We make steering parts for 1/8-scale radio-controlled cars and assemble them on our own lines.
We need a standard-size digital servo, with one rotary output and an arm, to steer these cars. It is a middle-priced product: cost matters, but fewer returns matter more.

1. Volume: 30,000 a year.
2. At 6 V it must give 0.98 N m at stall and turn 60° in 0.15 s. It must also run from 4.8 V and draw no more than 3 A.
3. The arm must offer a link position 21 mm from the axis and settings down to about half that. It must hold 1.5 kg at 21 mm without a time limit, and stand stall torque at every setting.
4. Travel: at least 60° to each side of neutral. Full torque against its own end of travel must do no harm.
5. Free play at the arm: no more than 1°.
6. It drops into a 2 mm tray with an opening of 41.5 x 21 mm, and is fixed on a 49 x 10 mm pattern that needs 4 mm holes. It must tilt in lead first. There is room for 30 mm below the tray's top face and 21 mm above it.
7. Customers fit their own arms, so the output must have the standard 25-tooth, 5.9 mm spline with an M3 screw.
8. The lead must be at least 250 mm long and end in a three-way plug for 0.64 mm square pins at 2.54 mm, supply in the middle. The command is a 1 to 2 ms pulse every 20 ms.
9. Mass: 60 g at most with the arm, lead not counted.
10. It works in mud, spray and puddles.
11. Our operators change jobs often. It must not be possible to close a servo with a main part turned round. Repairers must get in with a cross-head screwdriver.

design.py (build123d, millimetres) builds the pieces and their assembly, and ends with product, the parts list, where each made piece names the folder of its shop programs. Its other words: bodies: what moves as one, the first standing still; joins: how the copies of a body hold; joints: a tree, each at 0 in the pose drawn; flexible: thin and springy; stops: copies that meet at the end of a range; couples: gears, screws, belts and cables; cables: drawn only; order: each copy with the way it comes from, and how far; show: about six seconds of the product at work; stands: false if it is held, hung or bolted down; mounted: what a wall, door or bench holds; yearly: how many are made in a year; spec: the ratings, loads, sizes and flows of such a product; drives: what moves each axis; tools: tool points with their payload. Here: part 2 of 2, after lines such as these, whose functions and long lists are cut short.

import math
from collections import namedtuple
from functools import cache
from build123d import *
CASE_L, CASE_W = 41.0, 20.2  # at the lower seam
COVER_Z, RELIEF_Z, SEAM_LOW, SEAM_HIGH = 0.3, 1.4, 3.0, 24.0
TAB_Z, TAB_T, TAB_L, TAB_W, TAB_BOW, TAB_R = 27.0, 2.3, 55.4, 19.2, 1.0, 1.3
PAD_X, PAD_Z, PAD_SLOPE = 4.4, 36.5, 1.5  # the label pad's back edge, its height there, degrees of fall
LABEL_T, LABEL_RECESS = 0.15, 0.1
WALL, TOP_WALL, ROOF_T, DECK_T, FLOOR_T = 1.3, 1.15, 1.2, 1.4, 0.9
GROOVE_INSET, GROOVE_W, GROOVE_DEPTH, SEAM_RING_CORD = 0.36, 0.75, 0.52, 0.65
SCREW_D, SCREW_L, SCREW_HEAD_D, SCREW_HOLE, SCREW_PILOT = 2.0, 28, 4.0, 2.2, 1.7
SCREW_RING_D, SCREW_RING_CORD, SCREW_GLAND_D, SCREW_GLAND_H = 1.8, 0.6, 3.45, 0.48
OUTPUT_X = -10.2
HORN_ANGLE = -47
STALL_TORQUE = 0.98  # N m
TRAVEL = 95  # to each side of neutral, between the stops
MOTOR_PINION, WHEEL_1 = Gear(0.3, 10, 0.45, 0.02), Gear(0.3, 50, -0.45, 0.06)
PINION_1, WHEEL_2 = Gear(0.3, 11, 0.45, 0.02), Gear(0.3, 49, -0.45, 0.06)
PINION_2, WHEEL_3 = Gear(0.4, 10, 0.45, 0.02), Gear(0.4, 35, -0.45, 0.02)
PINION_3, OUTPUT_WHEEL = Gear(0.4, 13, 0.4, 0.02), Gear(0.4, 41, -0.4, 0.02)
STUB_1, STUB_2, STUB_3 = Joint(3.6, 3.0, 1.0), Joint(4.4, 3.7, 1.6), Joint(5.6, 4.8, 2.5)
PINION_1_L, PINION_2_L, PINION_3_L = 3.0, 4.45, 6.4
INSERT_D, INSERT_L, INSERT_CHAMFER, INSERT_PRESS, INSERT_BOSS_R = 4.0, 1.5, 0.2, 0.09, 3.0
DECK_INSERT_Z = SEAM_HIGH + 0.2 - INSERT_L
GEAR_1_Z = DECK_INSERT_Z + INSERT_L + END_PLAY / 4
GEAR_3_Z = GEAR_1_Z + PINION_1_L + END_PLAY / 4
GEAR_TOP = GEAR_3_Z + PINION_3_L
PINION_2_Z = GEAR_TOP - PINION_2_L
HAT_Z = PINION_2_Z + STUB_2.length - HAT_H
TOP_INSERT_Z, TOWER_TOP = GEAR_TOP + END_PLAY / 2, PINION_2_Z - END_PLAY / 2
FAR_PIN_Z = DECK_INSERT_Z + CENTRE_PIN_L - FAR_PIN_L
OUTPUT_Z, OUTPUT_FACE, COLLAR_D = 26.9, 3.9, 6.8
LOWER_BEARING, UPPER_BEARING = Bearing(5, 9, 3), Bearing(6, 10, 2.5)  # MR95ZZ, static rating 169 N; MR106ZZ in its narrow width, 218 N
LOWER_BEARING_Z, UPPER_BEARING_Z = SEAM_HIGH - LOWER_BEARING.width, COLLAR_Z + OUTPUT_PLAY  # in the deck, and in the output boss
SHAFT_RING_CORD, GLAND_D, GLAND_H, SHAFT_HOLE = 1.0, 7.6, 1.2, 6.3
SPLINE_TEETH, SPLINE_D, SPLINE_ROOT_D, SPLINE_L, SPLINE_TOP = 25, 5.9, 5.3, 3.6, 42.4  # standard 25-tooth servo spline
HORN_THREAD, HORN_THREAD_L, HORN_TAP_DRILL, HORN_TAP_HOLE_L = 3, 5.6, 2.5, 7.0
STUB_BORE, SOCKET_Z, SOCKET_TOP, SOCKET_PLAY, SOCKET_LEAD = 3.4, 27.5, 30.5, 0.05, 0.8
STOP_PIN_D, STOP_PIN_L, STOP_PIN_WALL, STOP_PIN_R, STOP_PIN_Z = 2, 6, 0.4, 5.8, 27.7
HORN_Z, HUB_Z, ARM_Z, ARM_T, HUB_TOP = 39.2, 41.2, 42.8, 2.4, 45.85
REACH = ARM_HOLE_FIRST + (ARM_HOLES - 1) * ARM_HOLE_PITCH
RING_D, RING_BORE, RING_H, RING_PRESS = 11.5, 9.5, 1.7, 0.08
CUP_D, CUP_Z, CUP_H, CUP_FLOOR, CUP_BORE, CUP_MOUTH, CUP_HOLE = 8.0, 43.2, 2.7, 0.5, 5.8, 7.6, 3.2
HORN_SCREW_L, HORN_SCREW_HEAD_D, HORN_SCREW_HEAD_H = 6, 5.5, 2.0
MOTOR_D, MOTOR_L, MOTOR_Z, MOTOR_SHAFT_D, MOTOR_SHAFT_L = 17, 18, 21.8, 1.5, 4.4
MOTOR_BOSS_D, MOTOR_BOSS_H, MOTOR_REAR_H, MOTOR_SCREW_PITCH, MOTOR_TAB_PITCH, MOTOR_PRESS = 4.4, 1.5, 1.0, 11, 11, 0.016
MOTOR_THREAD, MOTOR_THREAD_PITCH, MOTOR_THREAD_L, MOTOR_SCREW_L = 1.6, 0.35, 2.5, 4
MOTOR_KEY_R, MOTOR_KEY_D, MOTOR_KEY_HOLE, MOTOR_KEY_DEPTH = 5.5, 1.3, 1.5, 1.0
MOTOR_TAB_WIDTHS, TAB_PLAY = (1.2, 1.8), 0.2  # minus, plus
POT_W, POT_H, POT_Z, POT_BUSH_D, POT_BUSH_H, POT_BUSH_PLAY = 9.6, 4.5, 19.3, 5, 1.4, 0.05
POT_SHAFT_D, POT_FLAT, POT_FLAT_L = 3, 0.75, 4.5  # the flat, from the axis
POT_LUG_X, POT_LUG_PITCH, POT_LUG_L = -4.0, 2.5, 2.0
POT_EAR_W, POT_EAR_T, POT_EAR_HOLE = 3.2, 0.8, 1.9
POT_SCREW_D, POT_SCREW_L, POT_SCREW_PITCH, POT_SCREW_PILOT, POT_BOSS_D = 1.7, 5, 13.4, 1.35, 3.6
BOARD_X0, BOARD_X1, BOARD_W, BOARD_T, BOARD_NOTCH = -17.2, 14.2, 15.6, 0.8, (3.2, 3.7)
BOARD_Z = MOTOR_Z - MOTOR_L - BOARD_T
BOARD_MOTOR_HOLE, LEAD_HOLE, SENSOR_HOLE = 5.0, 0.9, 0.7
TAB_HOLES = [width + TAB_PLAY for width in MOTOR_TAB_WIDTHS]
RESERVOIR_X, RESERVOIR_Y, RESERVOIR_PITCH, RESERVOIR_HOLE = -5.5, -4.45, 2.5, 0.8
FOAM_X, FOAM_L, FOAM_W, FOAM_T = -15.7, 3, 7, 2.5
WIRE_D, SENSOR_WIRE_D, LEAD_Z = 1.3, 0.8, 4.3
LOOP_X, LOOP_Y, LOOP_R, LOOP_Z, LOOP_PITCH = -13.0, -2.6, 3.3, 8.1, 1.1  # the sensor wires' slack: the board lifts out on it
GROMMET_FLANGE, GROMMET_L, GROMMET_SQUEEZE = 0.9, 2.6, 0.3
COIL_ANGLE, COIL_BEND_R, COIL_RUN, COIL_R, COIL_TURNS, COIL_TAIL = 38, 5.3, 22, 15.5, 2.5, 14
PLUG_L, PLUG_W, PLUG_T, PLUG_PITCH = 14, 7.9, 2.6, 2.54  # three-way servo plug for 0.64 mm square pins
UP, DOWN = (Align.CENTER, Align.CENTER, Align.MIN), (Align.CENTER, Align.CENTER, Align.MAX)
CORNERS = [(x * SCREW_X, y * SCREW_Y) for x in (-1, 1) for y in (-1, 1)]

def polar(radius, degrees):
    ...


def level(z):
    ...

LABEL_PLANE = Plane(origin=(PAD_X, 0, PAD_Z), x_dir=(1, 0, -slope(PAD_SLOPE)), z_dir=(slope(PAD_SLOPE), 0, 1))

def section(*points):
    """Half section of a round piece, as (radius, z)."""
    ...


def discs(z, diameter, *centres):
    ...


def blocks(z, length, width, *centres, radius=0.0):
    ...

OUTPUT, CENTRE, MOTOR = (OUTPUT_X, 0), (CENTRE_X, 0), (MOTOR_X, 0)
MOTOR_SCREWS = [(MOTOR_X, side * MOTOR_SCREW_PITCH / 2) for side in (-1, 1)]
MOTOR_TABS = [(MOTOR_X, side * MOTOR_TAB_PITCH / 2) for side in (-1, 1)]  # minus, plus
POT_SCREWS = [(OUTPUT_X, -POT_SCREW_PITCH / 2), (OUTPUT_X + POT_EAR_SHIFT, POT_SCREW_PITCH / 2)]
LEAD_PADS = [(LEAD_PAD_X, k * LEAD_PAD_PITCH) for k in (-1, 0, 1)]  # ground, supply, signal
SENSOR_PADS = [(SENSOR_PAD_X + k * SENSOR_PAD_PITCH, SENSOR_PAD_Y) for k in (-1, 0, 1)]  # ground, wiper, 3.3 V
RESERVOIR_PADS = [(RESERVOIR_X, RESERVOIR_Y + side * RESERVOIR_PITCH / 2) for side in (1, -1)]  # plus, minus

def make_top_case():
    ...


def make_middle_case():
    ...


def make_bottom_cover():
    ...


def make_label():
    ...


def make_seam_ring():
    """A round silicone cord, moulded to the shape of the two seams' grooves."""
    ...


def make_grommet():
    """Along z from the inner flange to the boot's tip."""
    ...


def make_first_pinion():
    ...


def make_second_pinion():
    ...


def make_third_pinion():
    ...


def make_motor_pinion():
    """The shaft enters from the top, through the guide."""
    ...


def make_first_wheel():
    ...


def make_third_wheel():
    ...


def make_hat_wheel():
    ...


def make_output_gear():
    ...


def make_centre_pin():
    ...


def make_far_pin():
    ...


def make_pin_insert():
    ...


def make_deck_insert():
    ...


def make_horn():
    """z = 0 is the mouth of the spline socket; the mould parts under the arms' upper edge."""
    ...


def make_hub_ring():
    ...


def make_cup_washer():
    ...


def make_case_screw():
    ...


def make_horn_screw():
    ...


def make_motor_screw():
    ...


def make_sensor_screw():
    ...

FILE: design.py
def make_stop_pin():
    """A slotted spring pin, as it sits in its hole; the slot faces the output axis."""
    with BuildPart() as pin:
        Cylinder(STOP_PIN_D / 2, STOP_PIN_L, align=UP)
        chamfer(pin.edges().filter_by(GeomType.CIRCLE), STOP_PIN_WALL / 2)
        Hole(STOP_PIN_D / 2 - STOP_PIN_WALL)
        Box(STOP_PIN_D, 0.24, STOP_PIN_L, align=(Align.MIN, Align.CENTER, Align.MIN), mode=Mode.SUBTRACT)
    return pin.part


def o_ring(bore, cord):
    with BuildPart() as ring:
        Torus((bore + cord) / 2, cord / 2)
    return ring.part


def make_shaft_ring():
    return o_ring(UPPER_BEARING.bore, SHAFT_RING_CORD)


def make_screw_ring():
    return o_ring(SCREW_RING_D, SCREW_RING_CORD)


def bearing_ring(inner_r, outer_r, width):
    with BuildSketch(Plane.XZ) as half:
        with Locations((inner_r, 0)):
            Rectangle(outer_r - inner_r, width, align=(Align.MIN, Align.MIN))
        chamfer(half.vertices(), 0.08)
    return half.sketch


def inner_ring(size):
    with BuildPart() as ring:
        revolve(bearing_ring(size.bore / 2, size.bore / 2 + 0.4, size.width), Axis.Z)
    return ring.part


def outer_ring(size):
    """With the balls, cage and shields drawn as one sunken band"""
    with BuildPart() as ring:
        revolve(bearing_ring(size.outside / 2 - 0.45, size.outside / 2, size.width), Axis.Z)
        revolve(section((size.bore / 2 + 0.43, 0.2), (size.outside / 2 - 0.3, 0.2), (size.outside / 2 - 0.3, size.width - 0.2), (size.bore / 2 + 0.43, size.width - 0.2)), Axis.Z)
    return ring.part


def make_upper_bearing_inner_ring():
    return inner_ring(UPPER_BEARING)


def make_upper_bearing_outer_ring():
    return outer_ring(UPPER_BEARING)


def make_lower_bearing_inner_ring():
    return inner_ring(LOWER_BEARING)


def make_lower_bearing_outer_ring():
    return outer_ring(LOWER_BEARING)


def make_motor():
    """The can's face lies on z = 0."""
    with BuildPart() as motor:
        Cylinder(MOTOR_D / 2, MOTOR_L, align=DOWN)
        fillet(motor.edges().group_by(Axis.Z)[-1], 0.6)
        revolve(section((MOTOR_D / 2 - 0.3, -MOTOR_L), (MOTOR_D / 2, -MOTOR_L), (MOTOR_D / 2, 2 - MOTOR_L), (MOTOR_D / 2 - 0.3, 2 - MOTOR_L)), Axis.Z, mode=Mode.SUBTRACT)  # end cap
        Cylinder(MOTOR_BOSS_D / 2, MOTOR_BOSS_H, align=UP)
        with GridLocations(0, MOTOR_SCREW_PITCH, 1, 2):
            Hole(MOTOR_THREAD / 2, MOTOR_THREAD_L)
        with Locations((MOTOR_KEY_R, 0)):
            Hole(MOTOR_KEY_HOLE / 2, MOTOR_KEY_DEPTH + 0.5)
        with Locations((0, 0, -MOTOR_L)):
            Cylinder(MOTOR_BOSS_D / 2, MOTOR_REAR_H, align=DOWN)  # rear bearing
            for (_, y), width in zip(MOTOR_TABS, MOTOR_TAB_WIDTHS):
                with Locations((0, y)):
                    Box(width, 0.3, BOARD_T + 0.8, align=DOWN)  # solder tab
        Hole(MOTOR_SHAFT_D / 2 + 0.02)
    return motor.part


def make_motor_rotor():
    """Its shaft shows at the rear bearing, where an anvil backs it while the pinion is pressed on."""
    with BuildPart() as rotor:
        with Locations((0, 0, MOTOR_SHAFT_L)):
            Cylinder(MOTOR_SHAFT_D / 2, MOTOR_SHAFT_L + MOTOR_L + MOTOR_REAR_H, align=DOWN)
        chamfer(rotor.edges().group_by(Axis.Z)[-1], 0.15)
    return rotor.part


def make_potentiometer():
    """Its front lies on z = 0."""
    with BuildPart() as body:
        extrude(blocks(0, POT_W + 1, POT_W, (0, 0), radius=1), -POT_H)
        with BuildSketch(level(-POT_H)):
            ears = [(x - OUTPUT_X, y) for x, y in POT_SCREWS]
            with Locations(*[(x, y / 2) for x, y in ears]):
                SlotCenterToCenter(POT_SCREW_PITCH / 2, POT_EAR_W, rotation=90)
            with Locations(*ears):
                Circle(POT_EAR_HOLE / 2, mode=Mode.SUBTRACT)
        extrude(amount=POT_EAR_T)
        Cylinder(POT_BUSH_D / 2, POT_BUSH_H, align=UP)
        with Locations((0, 0, POT_BUSH_H)):
            Hole(POT_SHAFT_D / 2 + 0.02, POT_H)
        with Locations((POT_LUG_X, 0, -POT_H)):
            with GridLocations(0, POT_LUG_PITCH, 1, 3):
                Box(0.3, 1.0, POT_LUG_L, align=DOWN)
    return body.part


def make_potentiometer_shaft():
    """With one flat, toward +y: it enters the output gear one way only."""
    top = SOCKET_TOP - 0.3 - POT_Z
    with BuildPart() as shaft:
        with Locations((0, 0, top)):
            Cylinder(POT_SHAFT_D / 2, top - POT_BUSH_H + POT_H - 0.05, align=DOWN)
        with Locations((0, POT_FLAT, top)):
            Box(POT_SHAFT_D, POT_SHAFT_D, POT_FLAT_L, align=(Align.CENTER, Align.MIN, Align.MAX), mode=Mode.SUBTRACT)
        chamfer(shaft.faces().sort_by(Axis.Z)[-1].edges(), 0.3)
    return shaft.part


def make_plug_housing():
    """The wires enter at x = 0."""
    with BuildPart() as housing:
        Box(PLUG_L, PLUG_W, PLUG_T, align=(Align.MIN, Align.CENTER, Align.CENTER))
        chamfer(housing.edges().filter_by(Axis.X).group_by(Axis.Z)[-1], 0.5)  # keys the plug in its socket
        with GridLocations(0, PLUG_PITCH, 1, 3):
            Box(PLUG_L - 1, 1.7, 1.6, align=(Align.MIN, Align.CENTER, Align.CENTER), mode=Mode.SUBTRACT)
            Box(PLUG_L, 0.9, 0.9, align=(Align.MIN, Align.CENTER, Align.CENTER), mode=Mode.SUBTRACT)
            with Locations((7, 0, 0)):
                Box(6, 1.5, PLUG_T, align=UP, mode=Mode.SUBTRACT)
            with Locations((5.6, 0, 0.8)):
                Box(3.4, 1.0, PLUG_T / 2 - 0.8, align=UP)  # latch tongue
    return housing.part


def make_plug_contact():
    with BuildPart() as contact:
        with Locations((PLUG_L - 1, 0, 0)):
            Box(PLUG_L - 3, 1.7, 1.6, align=(Align.MAX, Align.CENTER, Align.CENTER))
            Box(6, 0.64, 0.64, align=(Align.MAX, Align.CENTER, Align.CENTER), mode=Mode.SUBTRACT)
    return contact.part


# ================================================================ board
def board_outline():
    """Corners, anticlockwise; the lead end is notched round the screw posts."""
    half, (notch_x, notch_y) = BOARD_W / 2, BOARD_NOTCH
    side = [(BOARD_X1, half), (BOARD_X0 + notch_x, half), (BOARD_X0 + notch_x, half - notch_y + 1.2), (BOARD_X0 + notch_x - 1.2, half - notch_y), (BOARD_X0, half - notch_y)]
    return side + [(x, -y) for x, y in reversed(side)]


def make_board():
    with BuildPart() as board:
        with BuildSketch():
            Polygon(*board_outline(), align=None)
        extrude(amount=BOARD_T)
        tabs = [(diameter, [centre]) for diameter, centre in zip(TAB_HOLES, MOTOR_TABS)]
        for diameter, centres in ((BOARD_MOTOR_HOLE, [MOTOR]), *tabs, (LEAD_HOLE, LEAD_PADS), (SENSOR_HOLE, SENSOR_PADS), (RESERVOIR_HOLE, RESERVOIR_PADS)):
            extrude(discs(0, diameter, *centres), BOARD_T, mode=Mode.SUBTRACT)
    return board.part


def make_board_pad():
    with BuildPart() as pad:
        extrude(blocks(0, FOAM_L, FOAM_W, (0, 0), radius=1), FOAM_T)
    return pad.part


# ================================================================ places
def meshed(gear, other, other_angle, toward):
    """The angle at which gear meshes with other, which lies in the direction toward."""
    return toward + 180 / gear.teeth + (toward + 180 - other_angle) * other.teeth / gear.teeth


GEAR_3_ANGLE = meshed(PINION_3, OUTPUT_WHEEL, HORN_ANGLE, 180)
GEAR_2_ANGLE = meshed(PINION_2, WHEEL_3, GEAR_3_ANGLE, 180)
GEAR_1_ANGLE = meshed(PINION_1, WHEEL_2, GEAR_2_ANGLE, 0)
ROTOR_ANGLE = meshed(MOTOR_PINION, WHEEL_1, GEAR_1_ANGLE, 180)


def at(centre, z, angle=0.0, inverted=False):
    return Pos(*centre, z) * Rot(0, 0, angle) * Rot(180 * inverted, 0, 0)


def lead_line():
    """The middle of the lead from the grommet to the plug, as (x, y, z, heading, pitch of the wires)."""
    x, y, heading = -CASE_L / 2 - GROMMET_L, 0, 180
    line = [(x, y, LEAD_Z, heading, WIRE_D)]
    eighths = round(8 * COIL_TURNS)
    fall = (LEAD_Z - PLUG_T / 2) / eighths
    moves = [(COIL_BEND_R, 90 - COIL_ANGLE, 0), (COIL_RUN, 0, 0), *[(COIL_R, 45, fall)] * eighths, (COIL_TAIL, 0, 0)]
    for size, turn, drop in moves:
        dx, dy = polar(2 * size * math.sin(math.radians(turn / 2)) if turn else size, heading - turn / 2)
        x, y, heading = x + dx, y + dy, heading - turn
        line.append((x, y, line[-1][2] - drop, heading, WIRE_D))
    return line[:-1] + [(*line[-1][:4], PLUG_PITCH)]


PLUG_PLACE = at(lead_line()[-1][:2], PLUG_T / 2, lead_line()[-1][3])


def lead_wire(k, colour):
    """One of the lead's three wires, from its pad on the board to its contact in the plug."""
    way = [["case", [*LEAD_PADS[k + 1], BOARD_Z + BOARD_T + 0.5], [-1, 0, 0.15]], ["case", [-CASE_L / 2 + WALL + GROMMET_FLANGE, k * WIRE_D, LEAD_Z], [-1, 0, 0]]]
    for x, y, z, heading, pitch in lead_line():
        dx, dy = polar(k * pitch, heading - 90)
        way.append(["case", [x + dx, y + dy, z], [*polar(1, heading), 0]])
    way.append(["case", list((PLUG_PLACE * Pos(2, -k * PLUG_PITCH, 0)).position), way[-1][2]])
    return {"d": WIRE_D, "finish": f"{colour} plastic", "through": way}


def sensor_wire(k, colour):
    """From its lug on the potentiometer, round a half loop, to its pad on the board."""
    lug, z = [OUTPUT_X + POT_LUG_X, -k * POT_LUG_PITCH, POT_Z - POT_H - POT_LUG_L], LOOP_Z + k * LOOP_PITCH
    loop = [["case", [LOOP_X + dx, LOOP_Y + dy, z], [-dy, dx, 0]] for dx, dy in (polar(LOOP_R, angle) for angle in (205 + 35 * k, 290, 360))]
    return {"d": SENSOR_WIRE_D, "finish": f"{colour} plastic", "through": [["case", lug, [0, 0, -1]], *loop, ["case", [*SENSOR_PADS[k + 1], BOARD_Z + BOARD_T], [0, 0, -1]]]}


if __name__ == "__main__":
    pin_insert, case_screw, screw_ring, contact = make_pin_insert(), make_case_screw(), make_screw_ring(), make_plug_contact()
    motor_screw, sensor_screw, seam_ring = make_motor_screw(), make_sensor_screw(), make_seam_ring()
    assembly = Compound(children=[
        Location() * make_middle_case(),  # Middle case-1
        Location() * make_top_case(),  # Top case-1
        Location() * make_bottom_cover(),  # Bottom cover-1
        LABEL_PLANE.location * Pos(-PAD_X, 0, -LABEL_RECESS) * make_label(),  # Label-1
        *[at(corner, RELIEF_Z, inverted=True) * case_screw for corner in CORNERS],  # Case screw
        *[at(corner, RELIEF_Z + SCREW_GLAND_H / 2) * screw_ring for corner in CORNERS],  # Screw ring
        *[Pos(0, 0, seam - GROOVE_DEPTH / 2) * seam_ring for seam in (SEAM_HIGH, SEAM_LOW)],  # Seam ring
        at(OUTPUT, UPPER_BEARING_Z + UPPER_BEARING.width + GLAND_H / 2) * make_shaft_ring(),  # Shaft ring-1
        Plane((-CASE_L / 2, 0, LEAD_Z), x_dir=(0, -1, 0), z_dir=(-1, 0, 0)).location * make_grommet(),  # Grommet-1
        at(CENTRE, DECK_INSERT_Z + INSERT_L, inverted=True) * make_deck_insert(),  # Deck insert-1
        *[at(axis, TOP_INSERT_Z) * pin_insert for axis in (CENTRE, MOTOR)],  # Pin insert
        at(CENTRE, DECK_INSERT_Z) * make_centre_pin(),  # Centre pin-1
        at(MOTOR, FAR_PIN_Z) * make_far_pin(),  # Far pin-1
        at(MOTOR, MOTOR_Z) * make_motor(),  # Motor-1
        at(MOTOR, MOTOR_Z, ROTOR_ANGLE) * make_motor_rotor(),  # Motor rotor-1
        *[at(place, SEAM_HIGH) * motor_screw for place in MOTOR_SCREWS],  # Motor screw
        at(MOTOR, MOTOR_Z + MOTOR_SHAFT_L, ROTOR_ANGLE, inverted=True) * make_motor_pinion(),  # Motor pinion-1
        at(CENTRE, GEAR_1_Z + STUB_1.length, GEAR_1_ANGLE, inverted=True) * make_first_wheel(),  # First wheel-1
        at(CENTRE, GEAR_1_Z + PINION_1_L, GEAR_1_ANGLE, inverted=True) * make_first_pinion(),  # First pinion-1
        at(MOTOR, HAT_Z, GEAR_2_ANGLE) * make_hat_wheel(),  # Hat wheel-1
        at(MOTOR, GEAR_TOP, GEAR_2_ANGLE, inverted=True) * make_second_pinion(),  # Second pinion-1
        at(CENTRE, GEAR_TOP - STUB_3.length, GEAR_3_ANGLE) * make_third_wheel(),  # Third wheel-1
        at(CENTRE, GEAR_3_Z, GEAR_3_ANGLE) * make_third_pinion(),  # Third pinion-1
        at(OUTPUT, OUTPUT_Z, HORN_ANGLE) * make_output_gear(),  # Output gear-1
        at(OUTPUT, STOP_PIN_Z, HORN_ANGLE) * Pos(-STOP_PIN_R, 0) * make_stop_pin(),  # Stop pin-1
        at(OUTPUT, LOWER_BEARING_Z) * make_lower_bearing_inner_ring(),  # Lower bearing inner ring-1
        at(OUTPUT, LOWER_BEARING_Z) * make_lower_bearing_outer_ring(),  # Lower bearing outer ring-1
        at(OUTPUT, UPPER_BEARING_Z) * make_upper_bearing_inner_ring(),  # Upper bearing inner ring-1
        at(OUTPUT, UPPER_BEARING_Z) * make_upper_bearing_outer_ring(),  # Upper bearing outer ring-1
        at(OUTPUT, POT_Z) * make_potentiometer(),  # Potentiometer-1
        at(OUTPUT, POT_Z, HORN_ANGLE) * make_potentiometer_shaft(),  # Potentiometer shaft-1
        *[at(place, POT_Z - POT_H, inverted=True) * sensor_screw for place in POT_SCREWS],  # Sensor screw
        Pos(0, 0, BOARD_Z) * make_board(),  # Board-1
        Pos(FOAM_X, 0, COVER_Z + FLOOR_T) * make_board_pad(),  # Board pad-1
        at(OUTPUT, HORN_Z, HORN_ANGLE) * make_horn(),  # Horn-1
        at(OUTPUT, HUB_Z - RING_H) * make_hub_ring(),  # Hub ring-1
        at(OUTPUT, CUP_Z) * make_cup_washer(),  # Cup washer-1
        at(OUTPUT, CUP_Z + CUP_FLOOR, -5) * make_horn_screw(),  # Horn screw-1
        PLUG_PLACE * make_plug_housing(),  # Plug housing-1
        *[PLUG_PLACE * Pos(0, k * PLUG_PITCH) * contact for k in (-1, 0, 1)],  # Plug contact
    ])

MOTOR_NAME = "brushed DC servo motor 17 x 18, 6 V, 16500 rpm, stall 6.6 mN m at 2.5 A, locating hole, wide plus tab"
POT_NAME = "servo potentiometer 10 mm, 5k linear, 220 degrees, acetal D shaft 3, two mounting ears, one set 3 mm off to the side"
PLUG_NAME = "servo plug, 3 ways, 2.54 mm pitch, 3 A, crimped"
UPPER_NAME, LOWER_NAME = "ball bearing MR106ZZ W2.5, 6 x 10 x 2.5", "ball bearing MR95ZZ, 5 x 9 x 3"
NYLON = {"material": "PA6-GF30", "finish": "#3e3e45 plastic"}
BRASS = {"material": "brass C360", "finish": "brass"}
STEEL = {"material": "alloy steel 42CrMo4", "finish": "steel"}  # bar as supplied: quenched and tempered to 30 HRC
CASED = {"material": "case-hardening steel 16MnCr5", "finish": "steel"}  # 58 HRC: the last two pinions' flanks take 1200 and 1400 MPa at stall
BLUE = {"material": "aluminium 6061-T6", "finish": "#1668c4 anodised aluminium"}
RACE = {"material": "bearing steel", "finish": "ground steel"}
OUTER_HOLE = list((at(OUTPUT, ARM_Z + ARM_T, HORN_ANGLE) * Pos(REACH, 0)).position)


def hinge(name, centre, z):
    return {"name": name, "type": "hinge", "on": "case", "moves": name, "at": [*centre, z], "axis": [0, 0, 1]}


def mesh(follows, drive, small, large, between):
    return {"follows": follows, "drive": drive, "ratio": -large.teeth / small.teeth, "between": between}


def put(*copies, way=1, travel=20):
    return {"put": list(copies), "from": [0, 0, way], "travel": travel}


def group(name, first, *steps):
    return {"group": name, "steps": [{"put": first}, *steps]}


def numbered(name, count):
    return [f"{name}-{k + 1}" for k in range(count)]


product = {
    "name": "Digital metal-gear servo, standard size",
    "yearly": 30000,
    "pieces": {
        "Top case": {"folder": "top_case", **NYLON},
        "Middle case": {"folder": "middle_case", **NYLON},
        "Bottom cover": {"folder": "bottom_cover", **NYLON},
        "Horn": {"folder": "horn", **NYLON},
        "Label": {"folder": "label", "material": "PET", "finish": "#2a2a2e plastic"},
        "Hub ring": {"folder": "hub_ring", **BLUE},
        "Cup washer": {"folder": "cup_washer", **BLUE},
        "Output gear": {"folder": "output_gear", "material": "stainless steel 420", "finish": "stainless steel",
                        "threads": [{"male": False, "d": HORN_THREAD, "pitch": 0.5, "from": [0, 0, SPLINE_TOP - OUTPUT_Z], "to": [0, 0, SPLINE_TOP - OUTPUT_Z - HORN_THREAD_L]}]},
        "Motor pinion": {"folder": "motor_pinion", **BRASS},
        "First wheel": {"folder": "first_wheel", **BRASS},
        "First pinion": {"folder": "first_pinion", **STEEL},
        "Hat wheel": {"folder": "hat_wheel", "material": "phosphor bronze", "finish": "bronze"},
        "Second pinion": {"folder": "second_pinion", **CASED},
        "Third wheel": {"folder": "third_wheel", **STEEL},
        "Third pinion": {"folder": "third_pinion", **CASED},
        "Centre pin": {"folder": "centre_pin", "material": "bearing steel 100Cr6", "finish": "ground steel"},
        "Far pin": {"folder": "far_pin", "material": "bearing steel 100Cr6", "finish": "ground steel"},
        "Pin insert": {"folder": "pin_insert", **BRASS},
        "Deck insert": {"folder": "deck_insert", **BRASS},
        "Seam ring": {"folder": "seam_ring", "material": "silicone", "finish": "black rubber"},
        "Grommet": {"folder": "grommet", "material": "rubber NBR", "finish": "black rubber"},
        "Board": {"folder": "board", "material": "FR4", "finish": "green plastic"},
        "Board pad": {"folder": "board_pad", "material": "foam", "finish": "dark grey foam"},
        "Motor": {"bought": MOTOR_NAME, "material": "steel", "finish": "zinc steel", "grams": 16.5,
                  "threads": [{"male": False, "d": MOTOR_THREAD, "pitch": MOTOR_THREAD_PITCH, "from": [0, y, 0], "to": [0, y, -MOTOR_THREAD_L]} for _, y in MOTOR_SCREWS]},
        "Motor rotor": {"bought": MOTOR_NAME, "material": "steel", "finish": "steel", "grams": 0.3},
        "Potentiometer": {"bought": POT_NAME, "material": "plastic", "finish": "black plastic", "grams": 1.0},
        "Potentiometer shaft": {"bought": POT_NAME, "material": "acetal (POM)", "finish": "black plastic", "grams": 0.15},
        "Upper bearing inner ring": {"bought": UPPER_NAME, **RACE, "grams": 0.15},
        "Upper bearing outer ring": {"bought": UPPER_NAME, **RACE, "grams": 0.4},
        "Lower bearing inner ring": {"bought": LOWER_NAME, **RACE, "grams": 0.15},
        "Lower bearing outer ring": {"bought": LOWER_NAME, **RACE, "grams": 0.43},
        "Stop pin": {"bought": "slotted spring pin ISO 8752 2 x 6, heavy duty, 2.82 kN", "material": "spring steel", "finish": "oiled spring steel", "grams": 0.09, "flexible": True},
        "Case screw": {"bought": "thread-forming screw for plastics 2 x 28, pan head, cross recess", "material": "stainless steel", "finish": "stainless steel", "grams": 0.65,
                       "threads": [{"male": True, "d": SCREW_D, "pitch": -0.6, "from": [0, 0, 8 - SCREW_L], "to": [0, 0, -SCREW_L]}]},
        "Horn screw": {"bought": "pan head screw M3 x 6, JIS B 1111, cross recess, with locking patch", "material": "steel", "finish": "#77736e steel", "grams": 0.6,
                       "threads": [{"male": True, "d": HORN_THREAD, "pitch": 0.5, "from": [0, 0, 0], "to": [0, 0, -HORN_SCREW_L]}]},
        "Motor screw": {"bought": "pan head screw M1.6 x 4, ISO 7045, cross recess, with locking patch", "material": "steel", "finish": "zinc steel", "grams": 0.13,
                        "threads": [{"male": True, "d": MOTOR_THREAD, "pitch": MOTOR_THREAD_PITCH, "from": [0, 0, 0], "to": [0, 0, -MOTOR_SCREW_L]}]},
        "Sensor screw": {"bought": "TAPPING 1.7x5"},
        "Shaft ring": {"bought": "ORING 6x1"},
        "Screw ring": {"bought": "ORING 1.8x0.6"},
        "Plug housing": {"bought": PLUG_NAME, "material": "plastic", "finish": "black plastic", "grams": 0.25},
        "Plug contact": {"bought": PLUG_NAME, "material": "brass", "finish": "gold", "grams": 0.06},
    },
    "bodies": {
        "case": ["Middle case-1"],
        "output": ["Output gear-1", "Stop pin-1", "Lower bearing inner ring-1", "Upper bearing inner ring-1", "Potentiometer shaft-1", "Horn-1", "Hub ring-1", "Cup washer-1", "Horn screw-1"],
        "gear 3": ["Third pinion-1", "Third wheel-1"],
        "gear 2": ["Second pinion-1", "Hat wheel-1"],
        "gear 1": ["First pinion-1", "First wheel-1"],
        "rotor": ["Motor rotor-1", "Motor pinion-1"],
    },
    "joins": [
        # the inserts are knurled, the hub ring is barbed, and each wheel is keyed by its pinion's stub teeth
        ["Deck insert-1", "Middle case-1", "press"], ["Pin insert-1", "Top case-1", "press"], ["Pin insert-2", "Top case-1", "press"],
        ["Centre pin-1", "Deck insert-1", "press"], ["Far pin-1", "Middle case-1", "press"], ["Potentiometer shaft-1", "Output gear-1", "press"],
        ["Motor pinion-1", "Motor rotor-1", "press"], ["First pinion-1", "First wheel-1", "press"],
        ["Second pinion-1", "Hat wheel-1", "press"], ["Third pinion-1", "Third wheel-1", "press"],
        ["Stop pin-1", "Output gear-1", "press"], ["Hub ring-1", "Horn-1", "press"],
        ["Lower bearing outer ring-1", "Middle case-1", "press"], ["Upper bearing outer ring-1", "Top case-1", "press"],
        ["Board-1", "Motor-1", "solder"], ["Label-1", "Top case-1", "glue"], ["Board pad-1", "Bottom cover-1", "glue"],
    ],
    "joints": [
        {**hinge("output", OUTPUT, UPPER_BEARING_Z), "range": [-TRAVEL - HORN_ANGLE, TRAVEL - HORN_ANGLE]},
        hinge("gear 3", CENTRE, GEAR_3_Z), hinge("gear 2", MOTOR, PINION_2_Z), hinge("gear 1", CENTRE, GEAR_1_Z), hinge("rotor", MOTOR, MOTOR_Z),
    ],
    "stops": [{"joint": "output", "at": side * TRAVEL - HORN_ANGLE, "between": ["Stop pin-1", "Top case-1"]} for side in (-1, 1)],
    "couples": [
        mesh("gear 3", "output", PINION_3, OUTPUT_WHEEL, ["Third pinion-1", "Output gear-1"]),
        mesh("gear 2", "gear 3", PINION_2, WHEEL_3, ["Second pinion-1", "Third wheel-1"]),
        mesh("gear 1", "gear 2", PINION_1, WHEEL_2, ["First pinion-1", "Hat wheel-1"]),
        mesh("rotor", "gear 1", MOTOR_PINION, WHEEL_1, ["Motor pinion-1", "First wheel-1"]),
    ],
    # 6.2 mN m at the board's 2.35 A x 246 x 0.9 a mesh = 1.0 N m at stall, 0.98 after the shaft ring, and a third of it for good;
    # 16500 rpm / 246 = 400 degrees a second
    "drives": [{"joint": "output", "by": ["Motor-1", "Motor rotor-1"], "rated": 0.33, "peak": STALL_TORQUE, "speed": 400, "brake": False}],
    # the payload is what the rated torque holds at the outer hole; at stall it is 4.7 kg
    "tools": [{"on": "Horn-1", "at": OUTER_HOLE, "payload_kg": 1.5}],
    # Rails: VIN, 4.8 to 6 V and 2.5 A at the peak, from the receiver by the red and black wires (22 AWG) to J1;
    #        +3V3, 10 mA, from the regulator U2, for the controller U1 and the potentiometer.
    # Command: the white wire, J1 to U1, held low by R13 when it is open. Motor: H-bridge Q1 to Q4, 5 A, interlocked by Q5 and Q6; its tabs are soldered into the board at M1.
    # Motor heat: the thermistor R12, under the end cap beside the plus tab, to U1.
    # Position: the potentiometer's three wires, J2 to U1. There is no brake, fan or stop button: cutting the supply stops it.
    "cables": [lead_wire(-1, "black"), lead_wire(0, "red"), lead_wire(1, "white"), sensor_wire(-1, "black"), sensor_wire(0, "yellow"), sensor_wire(1, "red")],
    "order": [
        {"put": ["Middle case-1"]},
        put("Deck insert-1"),
        put("Lower bearing inner ring-1", "Lower bearing outer ring-1"),
        put("Potentiometer-1", "Potentiometer shaft-1", way=-1, travel=35),
        put(*numbered("Sensor screw", 2), way=-1, travel=25),
        group("gear 1", ["First wheel-1"], put("First pinion-1")),
        {"put": ["@gear 1"], "path": [[-1.5, 0, 0], [0, 0, 20]]},
        put("Centre pin-1"),
        group("motor", ["Motor-1", "Motor rotor-1"], put("Motor pinion-1")),
        put("@motor", way=-1, travel=30),
        put(*numbered("Motor screw", 2)),
        put("Far pin-1"),
        group("gear 2", ["Hat wheel-1"], put("Second pinion-1")),
        put("@gear 2"),
        group("output", ["Output gear-1"], put("Stop pin-1")),
        put("@output"),
        group("gear 3", ["Third pinion-1"], put("Third wheel-1")),
        put("@gear 3"),
        # teeth and pins are greased here; the grease is no piece
        put("Seam ring-1", travel=25),
        group("top", ["Top case-1"], put(*numbered("Pin insert", 2), way=-1), put("Shaft ring-1", way=-1),
              put("Upper bearing inner ring-1", "Upper bearing outer ring-1", way=-1)),
        put("@top", travel=25),
        # Plug, lead and grommet come as one harness. It and the sensor wires are soldered to the board outside the case; wires aren't steps
        put("Plug housing-1", *numbered("Plug contact", 3)),
        put("Grommet-1", way=-1),
        put("Board-1", way=-1),
        group("cover", ["Bottom cover-1"], put("Board pad-1"), put("Seam ring-2")),
        put("@cover", way=-1),
        *[group(f"screw {k}", [f"Case screw-{k}"], put(f"Screw ring-{k}", travel=35)) for k in (1, 2, 3, 4)],
        *[put(f"@screw {k}", way=-1, travel=35) for k in (1, 2, 3, 4)],
        put("Label-1"),
        group("horn", ["Horn-1"], put("Hub ring-1", way=-1), put("Cup washer-1")),
        put("@horn"),
        put("Horn screw-1"),
    ],
    "show": [{"move": {"output": angle - HORN_ANGLE}, "seconds": seconds} for angle, seconds in ((0, 0.6), (60, 0.7), (-60, 1.0), (90, 1.3), (-90, 1.6), (HORN_ANGLE, 0.8))],
    "stands": False,
    "mounted": ["Top case-1"],
    "spec": {
        "grams": 54,
        "volts": 6,
        "size": [TAB_L, None, HUB_TOP],
        # stall, against a link in the horn's outer hole
        "loads": [{"joint": "output", "newton_metres": STALL_TORQUE},
                  {"on": "Horn-1", "newtons": round(1000 * STALL_TORQUE / REACH), "way": [*polar(1, HORN_ANGLE + 90), 0], "at": OUTER_HOLE}],
    },
}
